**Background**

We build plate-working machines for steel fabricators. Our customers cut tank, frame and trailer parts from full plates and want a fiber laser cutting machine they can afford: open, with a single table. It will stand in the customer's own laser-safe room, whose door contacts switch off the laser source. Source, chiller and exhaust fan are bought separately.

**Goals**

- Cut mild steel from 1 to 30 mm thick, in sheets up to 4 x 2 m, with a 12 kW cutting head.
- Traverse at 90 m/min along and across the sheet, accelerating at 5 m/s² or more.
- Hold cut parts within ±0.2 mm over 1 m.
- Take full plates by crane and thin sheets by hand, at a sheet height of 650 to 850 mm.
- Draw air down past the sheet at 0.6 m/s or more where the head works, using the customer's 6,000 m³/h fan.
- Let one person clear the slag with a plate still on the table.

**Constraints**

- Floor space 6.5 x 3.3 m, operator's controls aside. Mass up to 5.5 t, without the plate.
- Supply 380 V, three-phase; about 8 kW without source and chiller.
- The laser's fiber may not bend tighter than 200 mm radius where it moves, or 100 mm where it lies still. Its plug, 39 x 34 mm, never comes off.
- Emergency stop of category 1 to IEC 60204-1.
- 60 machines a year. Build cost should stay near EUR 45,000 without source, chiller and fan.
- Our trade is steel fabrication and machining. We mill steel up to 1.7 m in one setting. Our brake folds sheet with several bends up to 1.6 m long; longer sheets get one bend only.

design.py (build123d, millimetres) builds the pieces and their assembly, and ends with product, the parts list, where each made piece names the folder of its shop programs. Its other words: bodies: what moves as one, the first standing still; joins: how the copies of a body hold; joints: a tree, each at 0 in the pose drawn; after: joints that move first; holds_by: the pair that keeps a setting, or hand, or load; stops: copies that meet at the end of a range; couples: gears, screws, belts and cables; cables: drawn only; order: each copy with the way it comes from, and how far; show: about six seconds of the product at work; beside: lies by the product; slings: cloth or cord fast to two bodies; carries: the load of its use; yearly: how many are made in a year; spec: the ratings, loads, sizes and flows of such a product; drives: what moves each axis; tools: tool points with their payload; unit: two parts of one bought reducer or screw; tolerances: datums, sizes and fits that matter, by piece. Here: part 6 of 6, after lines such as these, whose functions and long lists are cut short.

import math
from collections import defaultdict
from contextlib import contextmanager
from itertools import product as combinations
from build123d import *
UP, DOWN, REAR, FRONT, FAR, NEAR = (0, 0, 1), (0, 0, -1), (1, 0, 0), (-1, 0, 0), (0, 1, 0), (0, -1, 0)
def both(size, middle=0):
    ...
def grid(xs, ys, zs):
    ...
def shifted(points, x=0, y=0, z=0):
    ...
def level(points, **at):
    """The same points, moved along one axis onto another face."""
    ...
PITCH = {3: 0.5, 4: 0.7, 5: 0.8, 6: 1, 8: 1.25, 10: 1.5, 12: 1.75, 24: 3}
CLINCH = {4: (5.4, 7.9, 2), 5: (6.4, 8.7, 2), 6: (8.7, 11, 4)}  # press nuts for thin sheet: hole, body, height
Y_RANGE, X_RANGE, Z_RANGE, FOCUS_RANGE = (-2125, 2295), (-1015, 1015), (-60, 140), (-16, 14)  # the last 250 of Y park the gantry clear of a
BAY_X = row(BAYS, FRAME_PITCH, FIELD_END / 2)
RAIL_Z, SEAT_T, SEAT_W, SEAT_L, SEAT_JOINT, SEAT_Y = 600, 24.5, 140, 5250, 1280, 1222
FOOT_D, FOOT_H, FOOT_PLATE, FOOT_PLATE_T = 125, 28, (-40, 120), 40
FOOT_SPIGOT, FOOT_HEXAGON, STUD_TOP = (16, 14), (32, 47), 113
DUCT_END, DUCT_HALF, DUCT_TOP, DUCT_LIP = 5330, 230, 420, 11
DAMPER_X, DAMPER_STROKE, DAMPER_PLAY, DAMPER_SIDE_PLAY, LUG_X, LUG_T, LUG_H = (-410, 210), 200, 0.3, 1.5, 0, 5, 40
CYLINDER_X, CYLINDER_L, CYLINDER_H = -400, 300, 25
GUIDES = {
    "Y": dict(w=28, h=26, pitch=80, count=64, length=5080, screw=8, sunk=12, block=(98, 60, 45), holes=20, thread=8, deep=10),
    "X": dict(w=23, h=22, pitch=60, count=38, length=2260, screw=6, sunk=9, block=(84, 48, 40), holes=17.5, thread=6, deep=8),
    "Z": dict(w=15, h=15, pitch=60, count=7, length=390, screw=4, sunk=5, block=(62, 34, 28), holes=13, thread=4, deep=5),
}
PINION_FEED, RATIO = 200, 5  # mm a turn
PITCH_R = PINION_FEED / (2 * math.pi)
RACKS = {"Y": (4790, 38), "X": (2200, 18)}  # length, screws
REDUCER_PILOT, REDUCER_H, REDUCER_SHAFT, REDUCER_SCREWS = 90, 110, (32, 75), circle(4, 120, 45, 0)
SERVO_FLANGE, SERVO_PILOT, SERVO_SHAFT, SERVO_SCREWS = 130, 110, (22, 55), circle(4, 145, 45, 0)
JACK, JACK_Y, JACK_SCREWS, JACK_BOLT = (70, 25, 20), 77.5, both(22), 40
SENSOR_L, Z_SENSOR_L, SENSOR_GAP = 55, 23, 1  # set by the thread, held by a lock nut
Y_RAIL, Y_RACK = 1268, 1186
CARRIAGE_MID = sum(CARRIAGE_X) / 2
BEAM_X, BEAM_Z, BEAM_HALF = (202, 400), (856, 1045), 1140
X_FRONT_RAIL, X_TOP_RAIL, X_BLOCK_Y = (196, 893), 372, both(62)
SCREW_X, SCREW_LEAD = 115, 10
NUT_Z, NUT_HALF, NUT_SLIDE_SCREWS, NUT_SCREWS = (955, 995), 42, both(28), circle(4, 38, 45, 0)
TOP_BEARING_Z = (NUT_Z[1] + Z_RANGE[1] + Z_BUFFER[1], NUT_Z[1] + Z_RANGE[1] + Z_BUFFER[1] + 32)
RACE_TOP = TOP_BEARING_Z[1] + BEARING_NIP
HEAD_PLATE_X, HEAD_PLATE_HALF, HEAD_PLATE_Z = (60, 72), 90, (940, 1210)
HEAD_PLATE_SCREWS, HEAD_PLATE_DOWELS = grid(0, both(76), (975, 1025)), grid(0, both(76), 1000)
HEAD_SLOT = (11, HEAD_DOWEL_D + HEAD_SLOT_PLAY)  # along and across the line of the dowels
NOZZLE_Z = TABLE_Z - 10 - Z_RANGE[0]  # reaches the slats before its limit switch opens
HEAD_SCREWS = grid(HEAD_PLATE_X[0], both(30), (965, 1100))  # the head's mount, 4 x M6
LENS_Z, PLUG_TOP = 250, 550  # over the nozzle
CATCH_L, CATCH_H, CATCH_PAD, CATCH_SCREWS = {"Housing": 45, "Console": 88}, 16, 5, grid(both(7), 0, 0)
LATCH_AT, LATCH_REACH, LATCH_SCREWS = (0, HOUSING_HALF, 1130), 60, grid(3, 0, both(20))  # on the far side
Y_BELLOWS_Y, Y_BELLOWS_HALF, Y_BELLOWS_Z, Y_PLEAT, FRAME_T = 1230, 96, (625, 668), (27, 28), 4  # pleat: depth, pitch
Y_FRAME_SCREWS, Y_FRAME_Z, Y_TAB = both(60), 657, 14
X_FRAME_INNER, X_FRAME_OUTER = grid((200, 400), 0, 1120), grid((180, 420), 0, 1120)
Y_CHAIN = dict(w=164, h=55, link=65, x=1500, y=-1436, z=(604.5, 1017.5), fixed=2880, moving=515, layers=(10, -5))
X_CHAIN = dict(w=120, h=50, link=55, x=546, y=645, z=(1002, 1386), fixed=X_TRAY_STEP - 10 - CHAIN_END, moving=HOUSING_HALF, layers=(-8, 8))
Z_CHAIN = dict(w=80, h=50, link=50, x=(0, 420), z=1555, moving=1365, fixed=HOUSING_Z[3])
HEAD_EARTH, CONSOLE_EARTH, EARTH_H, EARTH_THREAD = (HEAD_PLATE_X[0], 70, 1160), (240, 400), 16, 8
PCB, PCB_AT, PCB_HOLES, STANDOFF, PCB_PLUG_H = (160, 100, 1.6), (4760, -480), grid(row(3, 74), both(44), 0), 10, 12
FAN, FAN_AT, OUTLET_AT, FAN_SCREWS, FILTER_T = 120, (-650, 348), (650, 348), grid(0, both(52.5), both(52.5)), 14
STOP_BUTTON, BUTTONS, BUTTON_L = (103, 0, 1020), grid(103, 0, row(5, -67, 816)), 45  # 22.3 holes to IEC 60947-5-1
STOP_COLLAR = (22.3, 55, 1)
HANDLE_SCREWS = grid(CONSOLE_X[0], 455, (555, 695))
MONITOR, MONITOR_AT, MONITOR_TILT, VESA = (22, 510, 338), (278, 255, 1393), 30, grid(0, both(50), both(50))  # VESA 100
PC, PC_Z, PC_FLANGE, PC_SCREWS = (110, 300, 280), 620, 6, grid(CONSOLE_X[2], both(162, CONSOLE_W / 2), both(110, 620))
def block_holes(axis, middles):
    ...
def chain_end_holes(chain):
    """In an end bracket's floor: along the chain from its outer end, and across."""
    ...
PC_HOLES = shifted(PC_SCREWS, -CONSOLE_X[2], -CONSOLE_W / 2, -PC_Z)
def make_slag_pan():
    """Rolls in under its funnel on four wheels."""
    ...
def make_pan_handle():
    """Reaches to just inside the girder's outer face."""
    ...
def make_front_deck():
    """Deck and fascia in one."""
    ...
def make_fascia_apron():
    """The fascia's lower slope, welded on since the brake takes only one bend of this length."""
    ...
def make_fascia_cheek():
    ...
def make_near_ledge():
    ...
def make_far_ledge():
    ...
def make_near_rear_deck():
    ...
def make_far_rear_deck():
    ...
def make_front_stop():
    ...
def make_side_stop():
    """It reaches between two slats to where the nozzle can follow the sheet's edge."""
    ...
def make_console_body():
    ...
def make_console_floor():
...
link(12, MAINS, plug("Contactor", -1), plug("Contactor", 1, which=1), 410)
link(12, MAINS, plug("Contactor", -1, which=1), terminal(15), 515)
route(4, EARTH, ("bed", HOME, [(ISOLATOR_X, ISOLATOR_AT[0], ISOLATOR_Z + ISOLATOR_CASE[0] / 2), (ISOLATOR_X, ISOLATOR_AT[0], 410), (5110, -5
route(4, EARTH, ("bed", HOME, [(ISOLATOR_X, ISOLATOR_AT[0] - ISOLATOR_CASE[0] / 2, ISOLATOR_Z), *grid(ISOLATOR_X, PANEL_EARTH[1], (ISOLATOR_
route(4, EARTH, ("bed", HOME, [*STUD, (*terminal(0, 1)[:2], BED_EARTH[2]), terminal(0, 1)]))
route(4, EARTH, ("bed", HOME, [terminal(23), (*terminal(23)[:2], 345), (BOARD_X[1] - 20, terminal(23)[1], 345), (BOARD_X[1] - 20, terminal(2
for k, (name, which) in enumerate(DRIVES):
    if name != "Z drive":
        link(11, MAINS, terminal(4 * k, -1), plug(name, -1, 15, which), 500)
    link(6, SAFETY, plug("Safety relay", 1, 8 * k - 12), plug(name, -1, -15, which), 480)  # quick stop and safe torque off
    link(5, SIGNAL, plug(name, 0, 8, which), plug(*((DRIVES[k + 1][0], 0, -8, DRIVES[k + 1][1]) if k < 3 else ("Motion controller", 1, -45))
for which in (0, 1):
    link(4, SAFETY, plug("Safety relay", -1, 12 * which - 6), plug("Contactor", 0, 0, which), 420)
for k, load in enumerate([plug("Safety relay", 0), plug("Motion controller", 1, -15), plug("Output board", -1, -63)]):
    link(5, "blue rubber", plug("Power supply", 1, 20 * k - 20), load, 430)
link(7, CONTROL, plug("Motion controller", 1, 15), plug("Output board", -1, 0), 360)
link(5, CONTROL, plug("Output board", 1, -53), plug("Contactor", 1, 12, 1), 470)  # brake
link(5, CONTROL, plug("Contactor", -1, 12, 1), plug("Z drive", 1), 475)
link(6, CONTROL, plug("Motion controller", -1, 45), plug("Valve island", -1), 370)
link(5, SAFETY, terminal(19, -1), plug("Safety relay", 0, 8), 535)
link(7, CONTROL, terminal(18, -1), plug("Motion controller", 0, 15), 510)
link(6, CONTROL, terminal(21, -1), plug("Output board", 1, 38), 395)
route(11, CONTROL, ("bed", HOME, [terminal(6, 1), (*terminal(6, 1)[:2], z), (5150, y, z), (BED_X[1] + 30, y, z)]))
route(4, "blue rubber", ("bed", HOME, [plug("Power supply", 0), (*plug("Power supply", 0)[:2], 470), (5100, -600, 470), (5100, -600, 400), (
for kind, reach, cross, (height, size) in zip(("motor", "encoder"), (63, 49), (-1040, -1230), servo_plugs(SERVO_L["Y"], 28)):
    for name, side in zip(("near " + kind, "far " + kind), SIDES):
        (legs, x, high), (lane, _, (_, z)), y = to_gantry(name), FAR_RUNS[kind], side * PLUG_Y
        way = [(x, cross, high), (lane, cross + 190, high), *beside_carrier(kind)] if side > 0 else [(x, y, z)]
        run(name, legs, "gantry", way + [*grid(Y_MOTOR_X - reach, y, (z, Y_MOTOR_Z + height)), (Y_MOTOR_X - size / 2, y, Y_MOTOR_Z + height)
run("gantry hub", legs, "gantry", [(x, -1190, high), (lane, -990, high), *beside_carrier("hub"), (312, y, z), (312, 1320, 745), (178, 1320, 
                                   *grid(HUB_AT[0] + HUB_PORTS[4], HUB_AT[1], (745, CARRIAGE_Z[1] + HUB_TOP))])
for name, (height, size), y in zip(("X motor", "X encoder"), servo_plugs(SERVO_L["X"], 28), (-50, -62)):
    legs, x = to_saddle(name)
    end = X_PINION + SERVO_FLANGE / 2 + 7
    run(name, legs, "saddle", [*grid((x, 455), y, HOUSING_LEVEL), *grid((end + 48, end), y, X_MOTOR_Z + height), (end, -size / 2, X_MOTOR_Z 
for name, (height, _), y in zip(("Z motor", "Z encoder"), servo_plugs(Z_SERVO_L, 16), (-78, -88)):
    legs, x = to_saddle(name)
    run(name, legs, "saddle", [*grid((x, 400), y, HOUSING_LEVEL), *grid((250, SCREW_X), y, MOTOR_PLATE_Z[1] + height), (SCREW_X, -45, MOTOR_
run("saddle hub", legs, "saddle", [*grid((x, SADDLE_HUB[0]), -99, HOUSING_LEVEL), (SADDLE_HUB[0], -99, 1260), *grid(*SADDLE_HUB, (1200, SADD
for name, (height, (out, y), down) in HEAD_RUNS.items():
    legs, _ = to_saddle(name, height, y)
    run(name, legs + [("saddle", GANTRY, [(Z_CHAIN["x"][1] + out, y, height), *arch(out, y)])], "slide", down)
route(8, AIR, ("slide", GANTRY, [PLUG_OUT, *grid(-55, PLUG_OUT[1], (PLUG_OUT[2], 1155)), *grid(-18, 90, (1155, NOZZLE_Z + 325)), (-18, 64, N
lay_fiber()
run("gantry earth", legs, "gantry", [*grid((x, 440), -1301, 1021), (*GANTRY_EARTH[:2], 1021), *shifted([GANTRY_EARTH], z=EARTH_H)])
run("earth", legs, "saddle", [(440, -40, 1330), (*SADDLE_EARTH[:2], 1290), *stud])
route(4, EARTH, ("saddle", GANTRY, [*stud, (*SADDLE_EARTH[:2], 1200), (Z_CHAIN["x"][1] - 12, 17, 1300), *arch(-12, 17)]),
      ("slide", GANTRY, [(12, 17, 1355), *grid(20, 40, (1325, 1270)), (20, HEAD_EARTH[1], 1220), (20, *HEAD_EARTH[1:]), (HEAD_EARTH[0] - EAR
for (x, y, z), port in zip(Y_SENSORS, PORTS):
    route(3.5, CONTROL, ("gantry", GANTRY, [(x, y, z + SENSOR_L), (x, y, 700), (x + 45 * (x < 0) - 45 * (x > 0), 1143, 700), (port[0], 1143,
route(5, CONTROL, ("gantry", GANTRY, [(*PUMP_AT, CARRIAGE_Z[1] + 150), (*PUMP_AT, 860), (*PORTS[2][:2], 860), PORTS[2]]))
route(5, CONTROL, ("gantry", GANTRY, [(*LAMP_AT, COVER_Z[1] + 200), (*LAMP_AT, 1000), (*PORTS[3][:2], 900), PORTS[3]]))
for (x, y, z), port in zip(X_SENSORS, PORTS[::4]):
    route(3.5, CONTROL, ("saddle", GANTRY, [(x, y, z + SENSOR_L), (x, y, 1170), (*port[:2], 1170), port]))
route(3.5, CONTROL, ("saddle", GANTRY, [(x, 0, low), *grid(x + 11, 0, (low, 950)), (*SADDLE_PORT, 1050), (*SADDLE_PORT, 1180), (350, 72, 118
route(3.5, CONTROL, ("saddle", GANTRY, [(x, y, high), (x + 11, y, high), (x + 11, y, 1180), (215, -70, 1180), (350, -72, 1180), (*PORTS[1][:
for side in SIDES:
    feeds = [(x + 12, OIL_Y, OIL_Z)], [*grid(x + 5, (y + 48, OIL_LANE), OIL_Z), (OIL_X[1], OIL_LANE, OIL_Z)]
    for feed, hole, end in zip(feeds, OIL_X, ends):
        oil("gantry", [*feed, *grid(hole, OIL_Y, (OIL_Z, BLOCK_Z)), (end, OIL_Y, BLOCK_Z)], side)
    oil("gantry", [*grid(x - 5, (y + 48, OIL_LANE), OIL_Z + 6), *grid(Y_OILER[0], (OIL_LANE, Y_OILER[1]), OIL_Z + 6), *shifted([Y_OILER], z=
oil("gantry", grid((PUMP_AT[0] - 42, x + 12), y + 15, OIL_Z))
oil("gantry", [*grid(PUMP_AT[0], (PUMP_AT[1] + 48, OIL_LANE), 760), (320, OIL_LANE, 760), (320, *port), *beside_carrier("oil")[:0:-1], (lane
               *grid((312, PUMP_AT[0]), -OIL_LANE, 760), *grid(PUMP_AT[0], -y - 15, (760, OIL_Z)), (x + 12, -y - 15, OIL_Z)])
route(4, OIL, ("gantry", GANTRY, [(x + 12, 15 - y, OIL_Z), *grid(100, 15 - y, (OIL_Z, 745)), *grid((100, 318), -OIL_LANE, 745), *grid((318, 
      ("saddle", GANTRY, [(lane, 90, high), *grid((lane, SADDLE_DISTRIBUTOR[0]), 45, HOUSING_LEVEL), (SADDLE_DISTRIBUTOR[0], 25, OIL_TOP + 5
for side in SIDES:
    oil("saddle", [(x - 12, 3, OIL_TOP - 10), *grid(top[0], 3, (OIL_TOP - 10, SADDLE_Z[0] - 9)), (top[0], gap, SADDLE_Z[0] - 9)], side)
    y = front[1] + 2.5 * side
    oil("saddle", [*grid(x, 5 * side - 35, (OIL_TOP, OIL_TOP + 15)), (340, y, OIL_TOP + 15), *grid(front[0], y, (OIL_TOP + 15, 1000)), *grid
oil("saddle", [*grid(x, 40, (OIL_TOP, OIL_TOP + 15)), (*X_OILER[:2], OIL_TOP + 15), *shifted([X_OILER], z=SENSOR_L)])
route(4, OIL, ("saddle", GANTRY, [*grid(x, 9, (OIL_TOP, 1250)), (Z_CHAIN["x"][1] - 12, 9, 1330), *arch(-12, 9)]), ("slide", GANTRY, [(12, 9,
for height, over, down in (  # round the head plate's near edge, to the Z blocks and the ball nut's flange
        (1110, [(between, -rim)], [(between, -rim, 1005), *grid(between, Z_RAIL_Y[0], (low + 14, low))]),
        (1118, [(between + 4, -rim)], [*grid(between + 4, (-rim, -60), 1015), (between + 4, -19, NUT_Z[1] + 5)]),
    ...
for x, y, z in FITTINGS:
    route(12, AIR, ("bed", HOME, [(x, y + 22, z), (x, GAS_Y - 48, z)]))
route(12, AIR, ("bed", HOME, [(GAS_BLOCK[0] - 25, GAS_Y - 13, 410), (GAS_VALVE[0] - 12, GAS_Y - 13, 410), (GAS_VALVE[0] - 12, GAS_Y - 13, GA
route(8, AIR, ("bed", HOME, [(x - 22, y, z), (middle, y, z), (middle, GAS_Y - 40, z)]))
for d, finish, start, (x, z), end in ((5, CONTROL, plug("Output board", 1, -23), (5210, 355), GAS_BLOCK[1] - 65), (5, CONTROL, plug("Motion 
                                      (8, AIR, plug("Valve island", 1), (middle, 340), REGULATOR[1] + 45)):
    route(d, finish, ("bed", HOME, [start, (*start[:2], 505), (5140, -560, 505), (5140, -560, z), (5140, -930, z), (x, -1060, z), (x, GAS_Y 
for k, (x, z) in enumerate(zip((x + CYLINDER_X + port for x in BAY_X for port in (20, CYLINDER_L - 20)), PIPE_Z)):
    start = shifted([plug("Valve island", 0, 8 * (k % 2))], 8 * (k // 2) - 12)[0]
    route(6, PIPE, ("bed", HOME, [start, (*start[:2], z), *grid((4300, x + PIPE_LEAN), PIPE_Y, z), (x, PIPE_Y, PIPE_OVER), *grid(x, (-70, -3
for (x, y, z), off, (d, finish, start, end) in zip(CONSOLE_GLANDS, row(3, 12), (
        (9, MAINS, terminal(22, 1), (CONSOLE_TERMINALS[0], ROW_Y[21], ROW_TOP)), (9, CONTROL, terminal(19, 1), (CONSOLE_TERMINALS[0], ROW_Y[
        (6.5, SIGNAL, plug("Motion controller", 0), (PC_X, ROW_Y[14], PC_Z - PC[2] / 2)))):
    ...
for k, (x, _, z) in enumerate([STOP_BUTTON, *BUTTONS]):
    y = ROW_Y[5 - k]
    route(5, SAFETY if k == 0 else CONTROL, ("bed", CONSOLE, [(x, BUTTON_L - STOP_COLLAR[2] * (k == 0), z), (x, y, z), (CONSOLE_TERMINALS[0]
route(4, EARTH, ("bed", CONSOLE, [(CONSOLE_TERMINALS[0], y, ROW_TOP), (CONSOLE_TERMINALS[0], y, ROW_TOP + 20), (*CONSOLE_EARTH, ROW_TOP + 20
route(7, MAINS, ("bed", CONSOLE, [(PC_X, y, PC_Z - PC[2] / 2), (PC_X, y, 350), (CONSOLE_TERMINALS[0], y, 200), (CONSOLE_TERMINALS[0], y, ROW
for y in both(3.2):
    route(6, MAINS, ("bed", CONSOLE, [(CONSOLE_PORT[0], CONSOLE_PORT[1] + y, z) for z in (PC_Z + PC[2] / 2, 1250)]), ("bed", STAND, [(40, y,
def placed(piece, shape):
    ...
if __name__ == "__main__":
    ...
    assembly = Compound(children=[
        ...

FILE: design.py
        *placed("Near rear deck", make_near_rear_deck()),  # Near rear deck
        *placed("Near ledge", make_near_ledge()),  # Near ledge
        *placed("Far rear deck", make_far_rear_deck()),  # Far rear deck
        *placed("Far ledge", make_far_ledge()),  # Far ledge
        *placed("Front deck", make_front_deck()),  # Front deck
        *placed("Fascia cheek", make_fascia_cheek()),  # Fascia cheek
        *placed("Fascia apron", make_fascia_apron()),  # Fascia apron
        *placed("Ball transfer", make_ball_transfer()),  # Ball transfer
        *placed("Side stop", make_side_stop()),  # Side stop
        *placed("Front stop", make_front_stop()),  # Front stop
        *placed("Slag pan", make_slag_pan()),  # Slag pan
        *placed("Pan handle", make_pan_handle()),  # Pan handle
        *placed("Pan wheel", make_pan_wheel()),  # Pan wheel
        *placed("Weld nut", nut(10, 17, 8)),  # Weld nut
        *placed("Console floor", make_console_floor()),  # Console floor
        *placed("Console body", make_console_body()),  # Console body
        *placed("Console roof", make_console_roof()),  # Console roof
        *placed("Desk", make_desk()),  # Desk
        *placed("Monitor stand", make_monitor_stand()),  # Monitor stand
        *placed("Console catch", make_catch("Console")),  # Console catch
        *placed("Caster fork", make_caster_fork()),  # Caster fork
        *placed("Caster wheel", make_caster_wheel()),  # Caster wheel
        *placed("Computer", make_computer()),  # Computer
        *placed("Stop collar", ring(*STOP_COLLAR)),  # Stop collar
        *placed("Stop button", make_stop_button()),  # Stop button
        *placed("Button nut", make_button_nut()),  # Button nut
        *placed("Key switch", make_key_switch()),  # Key switch
        *placed("Green button", make_button()),  # Green button
        *placed("Red button", make_button()),  # Red button
        *placed("Monitor", make_monitor()),  # Monitor
        *placed("Console door", make_console_door()),  # Console door
        *placed("Handle", make_handle()),  # Handle
        *placed("Keyboard", make_keyboard()),  # Keyboard
        *placed("Mouse", make_mouse()),  # Mouse
        *placed("Button screw M3x6", make_button_screw(3, 6)),  # Button screw M3x6
        *placed("Button screw M4x6", make_button_screw(4, 6)),  # Button screw M4x6
        *placed("Button screw M4x8", make_button_screw(4, 8)),  # Button screw M4x8
        *placed("Button screw M4x10", make_button_screw(4, 10)),  # Button screw M4x10
        *placed("Button screw M4x12", make_button_screw(4, 12)),  # Button screw M4x12
        *placed("Button screw M4x16", make_button_screw(4, 16)),  # Button screw M4x16
        *placed("Button screw M4x20", make_button_screw(4, 20)),  # Button screw M4x20
        *placed("Button screw M4x25", make_button_screw(4, 25)),  # Button screw M4x25
        *placed("Button screw M5x8", make_button_screw(5, 8)),  # Button screw M5x8
        *placed("Button screw M5x10", make_button_screw(5, 10)),  # Button screw M5x10
        *placed("Button screw M5x12", make_button_screw(5, 12)),  # Button screw M5x12
        *placed("Button screw M5x16", make_button_screw(5, 16)),  # Button screw M5x16
        *placed("Button screw M5x20", make_button_screw(5, 20)),  # Button screw M5x20
        *placed("Button screw M6x12", make_button_screw(6, 12)),  # Button screw M6x12

        *placed("Cap screw M4x16", make_cap_screw(4, 16)),  # Cap screw M4x16
        *placed("Cap screw M4x20", make_cap_screw(4, 20)),  # Cap screw M4x20
        *placed("Cap screw M5x16", make_cap_screw(5, 16)),  # Cap screw M5x16
        *placed("Cap screw M5x20", make_cap_screw(5, 20)),  # Cap screw M5x20
        *placed("Cap screw M6x16", make_cap_screw(6, 16)),  # Cap screw M6x16
        *placed("Cap screw M6x20", make_cap_screw(6, 20)),  # Cap screw M6x20
        *placed("Cap screw M6x25", make_cap_screw(6, 25)),  # Cap screw M6x25
        *placed("Cap screw M6x30", make_cap_screw(6, 30)),  # Cap screw M6x30
        *placed("Cap screw M6x50", make_cap_screw(6, 50)),  # Cap screw M6x50
        *placed("Cap screw M8x20", make_cap_screw(8, 20)),  # Cap screw M8x20
        *placed("Cap screw M8x25", make_cap_screw(8, 25)),  # Cap screw M8x25
        *placed("Cap screw M8x30", make_cap_screw(8, 30)),  # Cap screw M8x30
        *placed("Cap screw M8x35", make_cap_screw(8, 35)),  # Cap screw M8x35
        *placed("Cap screw M10x30", make_cap_screw(10, 30)),  # Cap screw M10x30
        *placed("Cap screw M12x45", make_cap_screw(12, 45)),  # Cap screw M12x45
    ])

STEEL, SHEET, PLATE, ALLOY = "mild steel S235", "steel DC01", "structural steel S355", "aluminium 6061-T6"
BLUE, WHITE, BLACK, ANODISED = "#262d58 paint", "#efefeb paint", "blackened steel", "aluminium"
MADE = {
    (STEEL, BLUE): ["Near girder", "Far girder", "Girder cap", "Cross member", "Rear cross member", "Near coaming", "Far coaming", "Deck bearer", "Tapped bearer", "Ball bearer", "Seam bearer", "Tray bracket", "Side bracket", "Panel bearer"],
    (STEEL, "steel"): ["Left rail seat", "Right rail seat", "Left end seat", "Right end seat"],
    (STEEL, "#1c1c1e paint"): ["Foot plate", "Bay duct", "Rear duct", "Duct floor", "Duct cap", "Damper", "Damper lug", "Funnel", "Funnel end", "Slag pan", "Pan handle", "Bulkhead", "Bay floor", "Riser base", "Riser tube", "Riser top"],
    (STEEL, "#26231f steel"): ["Slat", "Frame tube", "Slat carrier", "Burn shield"],  # as rolled, with their black scale
    (STEEL, BLACK): ["Jack block", "Stop block", "Drive plate", "Bearing retainer", "Top bearing block", "Foot bearing block", "Nut bracket"],
    (PLATE, BLACK): ["Near carriage", "Far carriage"],
    (STEEL, "zinc steel"): ["Front stop", "Side stop", "Mounting panel", "Service frame"],
    (SHEET, BLUE): ["Front deck", "Fascia apron", "Fascia cheek", "Near ledge", "Far ledge", "Middle deck", "Near rear deck", "Far rear deck", "Rear panel", "Service cover", "Service side"],
    (SHEET, WHITE): ["Front tray", "Middle tray", "Rear tray", "Tray lid", "Tray arm", "Near beam tray", "Far beam tray", "Beam tray lid", "Chain lifter", "Chain post", "Near housing side", "Far housing side", "Housing roof", "Housing back", "Housing door", "Service panel",
                     "Near end cover", "Far end cover", "Near cover top", "Far cover top", "Bellows collar", "Bellows ledge", "Rack guard", "Chain box", "Front low cover", "Rear low cover", "Riser shield", "Port plate",
                     "Console body", "Console roof", "Console door", "Desk", "Monitor stand"],
    (STEEL, WHITE): ["Cover rib", "Cover stay", "Tow arm", "Catch pad", "Console floor"],
    ("aluminium A356", "aluminium"): ["Beam"],
    (ALLOY, ANODISED): ["Saddle plate", "Saddle gusset", "Z body", "Motor plate", "Slide plate", "Head plate"],
    ("acrylic", "#5cb8f5 plastic"): ["Door window", "Cover window"],
    ("FR4", "green plastic"): ["Output board"],
}


def threads(size, points, way, depth, male=False, pitch=None):
    return [{"male": male, "d": size, "pitch": pitch or PITCH[size], "from": list(p), "to": [a + b * depth for a, b in zip(p, way)]} for p in points]


def bought(name, material, finish, grams=None, *tapped, **more):
    return {"bought": name, "material": material, "finish": finish, **({"grams": grams} if grams else {}), **({"threads": sum(tapped, [])} if tapped else {}), **more}


def guide_pieces(axis, size, grams):
    guide, name = GUIDES[axis], f"profile rail guide size {size}, preloaded"
    return {f"{axis} rail": bought(name + ", rail", "steel", "steel"),
            f"{axis} block": bought(name + ", ball block", "steel", "steel", grams, threads(guide["thread"], grid(block_holes(axis, [0]), block_holes(axis, [0]), guide["block"][2]), DOWN, guide["deep"]))}


def rack_pieces(axis, servo, grams):
    name = f"helical rack and pinion set, module 2, 30 teeth, ground, {RACKS[axis][0]} long"
    return {f"{axis} rack": bought(name, "steel", BLACK), f"{axis} pinion": bought(name, "steel", "steel"),
            f"{axis} servo": bought(servo, "aluminium", "black paint", grams), f"{axis} rotor": bought(servo, "steel", "steel")}


def chain_pieces(axis, chain, grams, flange=True):
    name = f"enclosed cable carrier {chain['w']} x {chain['h']} with end brackets and brass inserts"
    pieces = {f"{axis} chain": bought(name, "PA6", "#3a3a3c plastic", grams, flexible=True),
              f"{axis} chain end": bought(name, "PA6", "#3a3a3c plastic", None, threads(5, [(a, b, -chain["h"] / 2) for a, b in chain_end_holes(chain)], UP, 9))}
    if flange:
        pieces[f"{axis} chain flange"] = bought(name, "PA6", "#3a3a3c plastic")
    return pieces


def sensor(length, contact):
    return bought(f"inductive proximity switch M8 x 1, {length} long, range 3, 24 V, {contact}", "brass", "chrome", 12, threads(8, [(0, 0, 0)], UP, length, True, 1))


def switch(name, finish):
    return bought(name, "PA6", finish, 30, threads(22, [(0, 0, 0)], DOWN, BUTTON_L, True, 1))


REDUCER, BALL_SCREW = "planetary reducer 5:1 with clamp hub, size 100, IP65", "ball screw 16 x 10 with flanged nut, C5"
Z_SERVO, CYLINDER = "AC servo motor 400 W, 1.27 N m, 3000 rpm, with encoder and 24 V brake", "air cylinder 32 x 200, double acting, 6 bar"
CUTTING_HEAD = "fiber laser cutting head 12 kW, 24 V, with focus motor, height sensor and QBH plug"
TRACK_BELLOWS, BEAM_BELLOWS = "pleated bellows 192 x 43, flame-resistant, with end frames", "pleated bellows 295 x 260, flame-resistant, with end frames"
SIGNAL_LAMP, HINGE, CASTER = "signal tower 24 V 3 W, three colours, on pole", "butt hinge 50 x 52 with 90 degree stop", "swivel caster 40 with brake, 30 kg, stud M8"
FOOT, HOOK_LATCH = "levelling foot M24 with hexagon and swivel pad 125, 40 kN", "hook latch with knob and friction pivot"
BOUGHT = {
    **{name: {"bought": f"{'ISO4762' if name.startswith('Cap') else 'ISO7380'} {name.split()[-1]}", "finish": BLACK if name.startswith("Cap") else "zinc steel"} for name in PLACES if " screw M" in name},
    "End washer": bought("shaft end washer 9 x 40 x 4, hardened", "steel", BLACK), "Jack bolt": {"bought": f"ISO4017 M8x{JACK_BOLT}"}, "Jack nut": {"bought": "ISO4032 M8"},
    "Foot pad": bought(FOOT, "steel", BLACK), "Foot stud": bought(FOOT, "steel", "zinc steel", None, threads(24, [(0, 0, FOOT_HEXAGON[1])], UP, STUD_TOP - FOOT_HEXAGON[1], True)),
    "Foot nut": {"bought": "ISO4032 M24"}, "Rod nut": {"bought": "ISO4035 M10"}, "Weld nut": bought("hexagon weld nut M10, DIN 929", "steel", BLACK, None, threads(10, [(0, 0, 0)], UP, 8)),
    "Pan wheel": bought("steel wheel 80 x 22 with ball bearing, 120 kg, stud M10", "steel", "zinc steel", 450, threads(10, [(0, 0, 0)], DOWN, 15, True)),
    "Slot washer": {"bought": "ISO7089 M8"}, "Sensor nut": {"bought": "ISO4035 M8x1"}, "Lock nut M20": {"bought": "ISO4035 M20x1.5"},
    **{f"Clinch nut M{size}": {"bought": f"CLINCH M{size}"} for size in CLINCH},
    "Bearing nut": bought("bearing lock nut M12 x 1 with locking screw", "steel", BLACK, None, threads(12, [(0, 0, 0)], UP, 9, False, 1)),
    "Dowel 10x50": {"bought": "ISO2338 10x50"}, "Dowel 8x24": {"bought": "ISO2338 8x24"},
    "Standoff": bought("hexagon spacer M3 x 10, male and female", "brass", "brass", None, threads(3, [(0, 0, 0)], DOWN, 5, True), threads(3, [(0, 0, STANDOFF)], DOWN, 7)),
    "Track buffer": bought("elastomer profile damper 34 x 30, stroke 14, 48 J (87 J once), stud M6", "rubber", "orange rubber", None, threads(6, [(0, 0, 0)], DOWN, 8, True)),
    "Z buffer": bought("rubber buffer 15 x 20, stud M4", "rubber", "orange rubber", None, threads(4, [(0, 0, 0)], DOWN, 6, True)),
    **guide_pieces("Y", 30, 880), **guide_pieces("X", 25, 510), **guide_pieces("Z", 15, 180),
    **rack_pieces("Y", "AC servo motor 2 kW, 9.55 N m, 2000 rpm (3000 at most), 380 V, with absolute encoder", 6800),
    **rack_pieces("X", "AC servo motor 1 kW, 4.8 N m, 2000 rpm (3000 at most), 380 V, with absolute encoder", 4400),
    "Reducer": bought(REDUCER, "aluminium", "grey paint", 4600, threads(8, REDUCER_SCREWS, UP, 14), threads(8, level(SERVO_SCREWS, z=REDUCER_H), DOWN, 20)),
    "Reducer input": bought(REDUCER, "steel", "steel"), "Reducer output": bought(REDUCER, "steel", "steel", None, threads(8, [(0, 0, -REDUCER_SHAFT[1])], UP, 20)),
    "Z servo": bought(Z_SERVO, "aluminium", "black paint", 1300), "Z rotor": bought(Z_SERVO, "steel", "steel"),
    "Ball screw": bought(BALL_SCREW, "steel", "steel", None, threads(12, [(0, 0, RACE_TOP)], UP, 10, True, 1)), "Ball nut": bought(BALL_SCREW, "steel", "steel"),
    "Coupling": bought("bellows coupling 32 x 36 with clamp hubs, bores 10 and 14", "aluminium", "aluminium"),
    **{f"Top {ring} ring": bought("angular contact ball bearing 7001, 12 x 28 x 8", "steel", "steel") for ring in ("outer", "inner")},
    **{f"Foot {ring} ring": {"bought": "BEARING 6000"} for ring in ("outer", "inner")},
    "Limit switch": sensor(SENSOR_L, "normally open"), "Z limit switch": sensor(Z_SENSOR_L, "normally closed"),  # each opens at the end of its travel
    "Cylinder": bought(CYLINDER, "aluminium", "aluminium", 900),
    "Piston": bought(CYLINDER, "steel", "steel", None, threads(10, [(LUG_X - CYLINDER_X - 25, 0, CYLINDER_H)], REAR, 47, True)),
    "Head body": bought(CUTTING_HEAD, "aluminium", "black paint", 7200, threads(6, shifted(HEAD_SCREWS, z=-NOZZLE_Z), FRONT, 14)),
    "Focus lens": bought(CUTTING_HEAD, "glass", "clear"), "Sensing cone": bought(CUTTING_HEAD, "stainless steel", "steel"), "Ceramic ring": bought(CUTTING_HEAD, "ceramic", "white plastic"),
    "Nozzle": bought(CUTTING_HEAD, "copper", "copper"), "Fiber plug": bought(CUTTING_HEAD, "stainless steel", "steel", 450),
    "Front bellows": bought(TRACK_BELLOWS, "fabric", "#333335 fabric", 2400), "Rear bellows": bought(TRACK_BELLOWS, "fabric", "#333335 fabric", 2600),
    "Bed frame": bought(TRACK_BELLOWS, "steel", "black paint", None, threads(4, grid(0, Y_FRAME_SCREWS, Y_FRAME_Z), FRONT, FRAME_T)), "Carriage frame": bought(TRACK_BELLOWS, "steel", "black paint"),
    "Beam bellows": bought(BEAM_BELLOWS, "fabric", "#2c2c2e fabric", 2200), "Beam frame": bought(BEAM_BELLOWS, "steel", "white paint", None, threads(4, X_FRAME_OUTER, FAR, FRAME_T)),
    **chain_pieces("Y", Y_CHAIN, 7500), **chain_pieces("X", X_CHAIN, 3300), **chain_pieces("Z", Z_CHAIN, 1300, False),
    "Y drive": bought("servo drive 2 kW, 380 V, 25 A peak, EtherCAT, safe torque off, braking resistor and dynamic brake", "PC", "light grey plastic", 2700),
    "X drive": bought("servo drive 1 kW, 380 V, 14 A peak, EtherCAT, safe torque off, braking resistor and dynamic brake", "PC", "light grey plastic", 2200),
    "Z drive": bought("servo drive 400 W, 230 V, 9 A peak, EtherCAT, safe torque off", "PC", "light grey plastic", 1000),
    "Breaker box": bought("flush breaker box IP65 with flap: four-pole breaker 400 V C16, two breakers 230 V C6 with neutral", "PC", "light grey plastic", 1300),
    "Line filter": bought("line filter, three phases and neutral, 400 V 30 A", "steel", "zinc steel", 1300),
    "Contactor": bought("contactor, four poles and auxiliary contact, 25 A, coil 24 V", "PA6", "dark grey plastic", 450),
    "Safety relay": bought("safety relay, two channels, 24 V, with instant contacts and contacts delayed 0.3 s", "PA6", "yellow plastic", 300),
    "Power supply": bought("power supply 230 V to 24 V, 20 A, with four fused outputs", "aluminium", "aluminium", 1500), "Motion controller": bought("laser motion controller with height control and inputs, EtherCAT, 24 V", "steel", "black paint", 900),
    "Valve island": bought("air valve island, four 5/2 solenoid valves, 24 V", "aluminium", "aluminium", 900), "Terminal row": bought("terminal row, 24 ways with earth terminals, 6 mm2", "PA6", "orange plastic", 600),
    "Signal hub": bought("sensor and actuator hub, four ways and trunk plug, 24 V", "PA6", "yellow plastic", 90), "Oil pump": bought("timed oil pump 24 V 15 W, 0.8 l", "PC", "light grey plastic", 1500),
    "Oil distributor": bought("metering oil distributor, five ways and through port, for 4 tube", "brass", "brass", 250),
    "Oil nozzle": bought("oil nozzle M8 x 1 with brush tip, for 4 tube", "brass", "brass", None, threads(8, [(0, 0, 0)], UP, SENSOR_L, True, 1)),
    "Air regulator": bought("air filter regulator with relief, set to 6 bar", "aluminium", "light grey paint", 250),
    "Earth stud": bought("earth stud M6 with ring lug, toothed washer and nut", "brass", "brass", None, threads(6, [(0, 0, 0)], DOWN, EARTH_THREAD, True)),
    "Gas block": bought("gas selector, three solenoid valves with check valves, 24 V, 25 bar", "brass", "brass", 1400), "Gas valve": bought("proportional gas valve 24 V, 25 bar", "aluminium", "light grey paint", 700),
    "Gland": bought("cable gland M20 x 1.5", "PA6", "black plastic", None, threads(20, [(0, 0, 0)], DOWN, 14, True, 1.5)),
    "Gas fitting": bought("bulkhead push-in fitting for 12 tube, M20 x 1.5", "brass", "#2f8fe0 plastic", None, threads(20, [(0, 0, 0)], DOWN, 22, True, 1.5)),
    **{name + " fitting": bought("bulkhead push-in fitting for 8 tube, M20 x 1.5", "brass", "brass", None, threads(20, [(0, 0, 0)], DOWN, 22, True, 1.5)) for name in ("Water", "Air")},
    "Entry half": bought("half of a split cable entry for one 13 cable, window 42", "PA6", "black plastic"),
    "Stop button": switch("emergency stop button 22 mm, latching, two break contacts, 24 V", "#e01414 plastic"), "Key switch": switch("key switch 22 mm", "chrome"),
    "Green button": switch("push button 22 mm, green", "#5aa828 plastic"), "Red button": switch("push button 22 mm, red", "#7a1020 plastic"),
    "Stop collar": bought("yellow backing disc 55 for a 22 mm stop button", "PC", "yellow plastic"),
    "Button nut": bought("ring nut M22 x 1", "PA6", "black plastic", None, threads(22, [(0, 0, 0)], DOWN, 6, False, 1)),
    "Port grommet": bought("grommet for a 50 hole in a 12 wall", "rubber", "black rubber"), "Cover grommet": bought("grommet for a 40 x 36 port in 2 sheet", "rubber", "black rubber"),
    "Isolator": bought("lockable main isolator switch, three poles with neutral and earth terminal, 400 V 25 A", "PA6", "red plastic", 170),
    "Fan": bought("fan 120 x 25, 24 V 5 W", "PA6", "black plastic", 160, threads(4, FAN_SCREWS, FRONT, 12)),
    "Air filter": bought("fan filter 130 with mat, IP54", "ABS", "light grey plastic", 90),
    "Ball transfer": bought("flanged ball transfer unit, ball 25.4", "steel", "zinc steel", 160),
    "Lamp pole": bought(SIGNAL_LAMP, "aluminium", "grey paint", 350), "Lamp spacer": bought(SIGNAL_LAMP, "PC", "light grey plastic", 15),
    "Green lens": bought(SIGNAL_LAMP, "PC", "#3f8a12 plastic", 40), "Amber lens": bought(SIGNAL_LAMP, "PC", "#b09410 plastic", 40), "Red lens": bought(SIGNAL_LAMP, "PC", "#b01018 plastic", 50),
    "Fixed leaf": bought(HINGE, "zinc", "chrome"), "Moving leaf": bought(HINGE, "zinc", "chrome"),
    **{name + " catch": bought(f"magnet door catch {pull} N, {CATCH_L[name]} long", "PA6", "black plastic") for name, pull in (("Housing", 30), ("Console", 60))},
    "Latch base": bought(HOOK_LATCH, "stainless steel", "steel"), "Latch hook": bought(HOOK_LATCH, "stainless steel", "steel"),
    "Latch keeper": bought("keeper pin 8 with head, stud M5", "stainless steel", "steel", None, threads(5, [(0, 0, 0)], DOWN, 6, True)),
    "Caster fork": bought(CASTER, "steel", "zinc steel", None, threads(8, [(0, 0, 0)], UP, 10, True)), "Caster wheel": bought(CASTER, "PA6", "dark grey plastic"),
    "Handle": bought("bow handle 140", "aluminium", "chrome", None, threads(5, grid(0, 0, both((HANDLE_SCREWS[1][2] - HANDLE_SCREWS[0][2]) / 2)), FRONT, 12)),
    "Monitor": bought("monitor 22 inch, 230 V 25 W, VESA 100", "ABS", "#3a3a3c plastic", 2800, threads(4, VESA, FRONT, 10)),
    "Keyboard": bought("wireless keyboard", "ABS", "#222224 plastic", 400), "Mouse": bought("wireless mouse", "ABS", "black plastic", 90),
    "Computer": bought("industrial computer, 230 V 120 W", "aluminium", "dark grey paint", 5000, threads(4, PC_HOLES, FRONT, PC_FLANGE)),
}
PIECES = {name: {"folder": name.lower().replace(" ", "_"), "material": material, "finish": finish} for (material, finish), names in MADE.items() for name in names}
PIECES["Foot plate"]["threads"] = threads(24, [(0, 0, 0)], DOWN, FOOT_PLATE_T)

RACK_DRIVES = [("near", "gantry", "Y", Y_DRIVES[0], Y_RACKS[0], 1), ("far", "gantry", "Y", Y_DRIVES[1], Y_RACKS[1], -1), ("cross", "saddle", "X", X_DRIVE, X_RACK_COPY, -1)]


def rack_force(torque):
    return round(torque * RATIO * 0.95 / PITCH_R * 1000)


def screw_force(torque):
    return round(torque * 2 * math.pi * 0.9 / SCREW_LEAD * 1000)


def head_plate_limits():
    """It seats on its back, is placed by the dowel hole, and is clocked by the flanks of the slot."""
    near, (x, y, z) = level(HEAD_PLATE_DOWELS, x=sum(HEAD_PLATE_X) / 2)
    flanks = grid(x, y, both(HEAD_SLOT[1] / 2, z))
    return {"general": "ISO 2768-mK", "datums": [(HEAD_PLATE_X[1], 0, z), near, flanks[0]],
            "features": [{"at": near, "size": "H7"}, *[{"at": flank, "place": 0.02} for flank in flanks]]}


product = {
    "name": "Fiber laser cutting machine, single table, 4 x 2 m",
    "yearly": 60,
    "pieces": {**PIECES, **BOUGHT},
    "bodies": dict(BODIES),
    "joins": JOINS,
    "joints": [
        {"name": "Y", "type": "slide", "on": "bed", "moves": "gantry", "at": spot(GANTRY, (CARRIAGE_MID, -Y_RAIL, RAIL_Z + 13)), "axis": REAR, "range": Y_RANGE},
        {"name": "X", "type": "slide", "on": "gantry", "moves": "saddle", "at": spot(GANTRY, (X_TOP_RAIL, 0, BEAM_Z[1] + 11)), "axis": FAR, "range": X_RANGE},
        {"name": "Z", "type": "slide", "on": "saddle", "moves": "slide", "at": spot(SCREW, (0, 0, sum(NUT_Z) / 2)), "axis": UP, "range": Z_RANGE},
        {"name": "focus", "type": "slide", "on": "slide", "moves": "lens", "at": spot(HEAD, (0, 0, LENS_Z)), "axis": UP, "range": FOCUS_RANGE},
        {"name": "screw", "type": "hinge", "on": "saddle", "moves": "screw", "at": spot(SCREW, (0, 0, TOP_BEARING_Z[1])), "axis": UP},
        *[{"name": f"{name} {part}", "type": "hinge", "on": body, "moves": f"{name} {part}", "at": drive["axis"], "axis": UP} for name, body, _, drive, _, _ in RACK_DRIVES for part in ("pinion", "rotor")],
        *[{"name": f"damper {k + 1}", "type": "slide", "on": "bed", "moves": f"damper {k + 1}", "at": (x, 0, DUCT_TOP + CYLINDER_H), "axis": REAR, "range": (0, DAMPER_STROKE)} for k, x in enumerate(BAY_X)],
        *[{"name": name, "type": "hinge", "on": body, "moves": name, "at": hung["axis"], "axis": UP, "range": (0, 90), "holds_by": [magnet, hung["leaf"]], **first}
          for name, body, hung, magnet, first in (("housing door", "saddle", HOUSING_DOOR, HOUSING_MAGNET, {"after": {"latch": 90}}), ("console door", "bed", CONSOLE_DOOR, CONSOLE_MAGNET, {}))],
        {"name": "latch", "type": "hinge", "on": "housing door", "moves": "latch", "at": spot(GANTRY, shifted([LATCH_AT], y=7)[0]), "axis": NEAR, "range": (0, 90), "holds_by": LATCH},
    ],

    "stops": [
        *[{"joint": "Y", "at": end, "between": [striker, bumper]} for end, striker, bumper in zip(Y_RANGE, Y_STRIKERS[0], Y_BUFFERS[0])],
        *[{"joint": "X", "at": end, "between": [X_STRIKER, bumper]} for end, bumper in zip(X_RANGE, X_BUFFERS)],
        *[{"joint": "Z", "at": end, "between": ["Nut bracket-1", bumpers[0]]} for end, bumpers in zip(Z_RANGE, (Z_FOOT_BUFFERS, Z_TOP_BUFFERS))],
        *[{"joint": "focus", "at": end, "between": ["Focus lens-1", "Head body-1"]} for end in FOCUS_RANGE],
        *[{"joint": f"damper {k + 1}", "at": end, "between": pair} for k, pair in enumerate(DAMPERS) for end in (0, DAMPER_STROKE)],
        *[{"joint": name, "at": 90, "between": hung["stop"]} for name, hung in (("housing door", HOUSING_DOOR), ("console door", CONSOLE_DOOR))],
        {"joint": "latch", "at": 0, "between": [LATCH[1], KEEPER]}, {"joint": "latch", "at": 90, "between": LATCH},
    ],
    "couples": [
        *[{"follows": f"{name} pinion", "drive": axis, "ratio": sign * 360 / PINION_FEED, "between": [drive["pinion"], track], "unit": True} for name, _, axis, drive, track, sign in RACK_DRIVES],
        *[{"follows": f"{name} rotor", "drive": f"{name} pinion", "ratio": RATIO, "between": [drive["input"], drive["output"]], "unit": True} for name, _, _, drive, _, _ in RACK_DRIVES],
        {"follows": "screw", "drive": "Z", "ratio": -360 / SCREW_LEAD, "between": ["Ball screw-1", "Ball nut-1"], "unit": True},
    ],
    "drives": [
        {"joint": "Y", "by": [Y_DRIVES[0]["servo"], Y_DRIVES[0]["rotor"]], "rated": 2 * rack_force(9.55), "peak": 2 * rack_force(28.6), "speed": 1500},
        {"joint": "X", "by": [X_DRIVE["servo"], X_DRIVE["rotor"]], "rated": rack_force(4.8), "peak": rack_force(14.3), "speed": 1500},
        {"joint": "Z", "by": ["Z servo-1", "Z rotor-1"], "rated": screw_force(1.27), "peak": screw_force(3.8), "speed": 500, "brake": True},
        {"joint": "focus", "by": ["Head body-1", "Focus lens-1"], "rated": 10, "peak": 20, "speed": 100},
        *[{"joint": f"damper {k + 1}", "by": pair, "rated": 410, "peak": 480, "speed": 300} for k, pair in enumerate(DAMPERS)],
    ],
    "tools": [{"on": "Nozzle-1", "at": spot(HEAD), "payload_kg": 0}],
    "slings": SLINGS,
    "cables": CABLES,
    "order": STEPS[0],
    "beside": PANS,  # they stand on their wheels on the floor under the funnels
    "carries": [{"on": SLATS, "newtons": 18500}],  # a 4 x 2 m plate, 30 thick
    "tolerances": {"Head plate": head_plate_limits()},
    "show": [
        {"move": {"Z": 100, "X": -850, "Y": -1100, "damper 1": DAMPER_STROKE}, "seconds": 1.2},
        {"move": {"Z": -48, "focus": -8}, "seconds": 0.5},
        {"move": {"Y": 1000, "damper 1": 0, "damper 3": DAMPER_STROKE}, "seconds": 1.5},
        {"move": {"X": 850}, "seconds": 1.2},
        {"move": {"Y": 0}, "seconds": 0.8},
        {"move": {"X": 0, "Z": 0, "focus": 0, "damper 3": 0}, "seconds": 0.8},
    ],
    "spec": {
        "grams": 4500000,
        "volts": 380, "watts": 8000,
        "mates": [["Monitor stand-1", "VESA 100"]],
    },
}
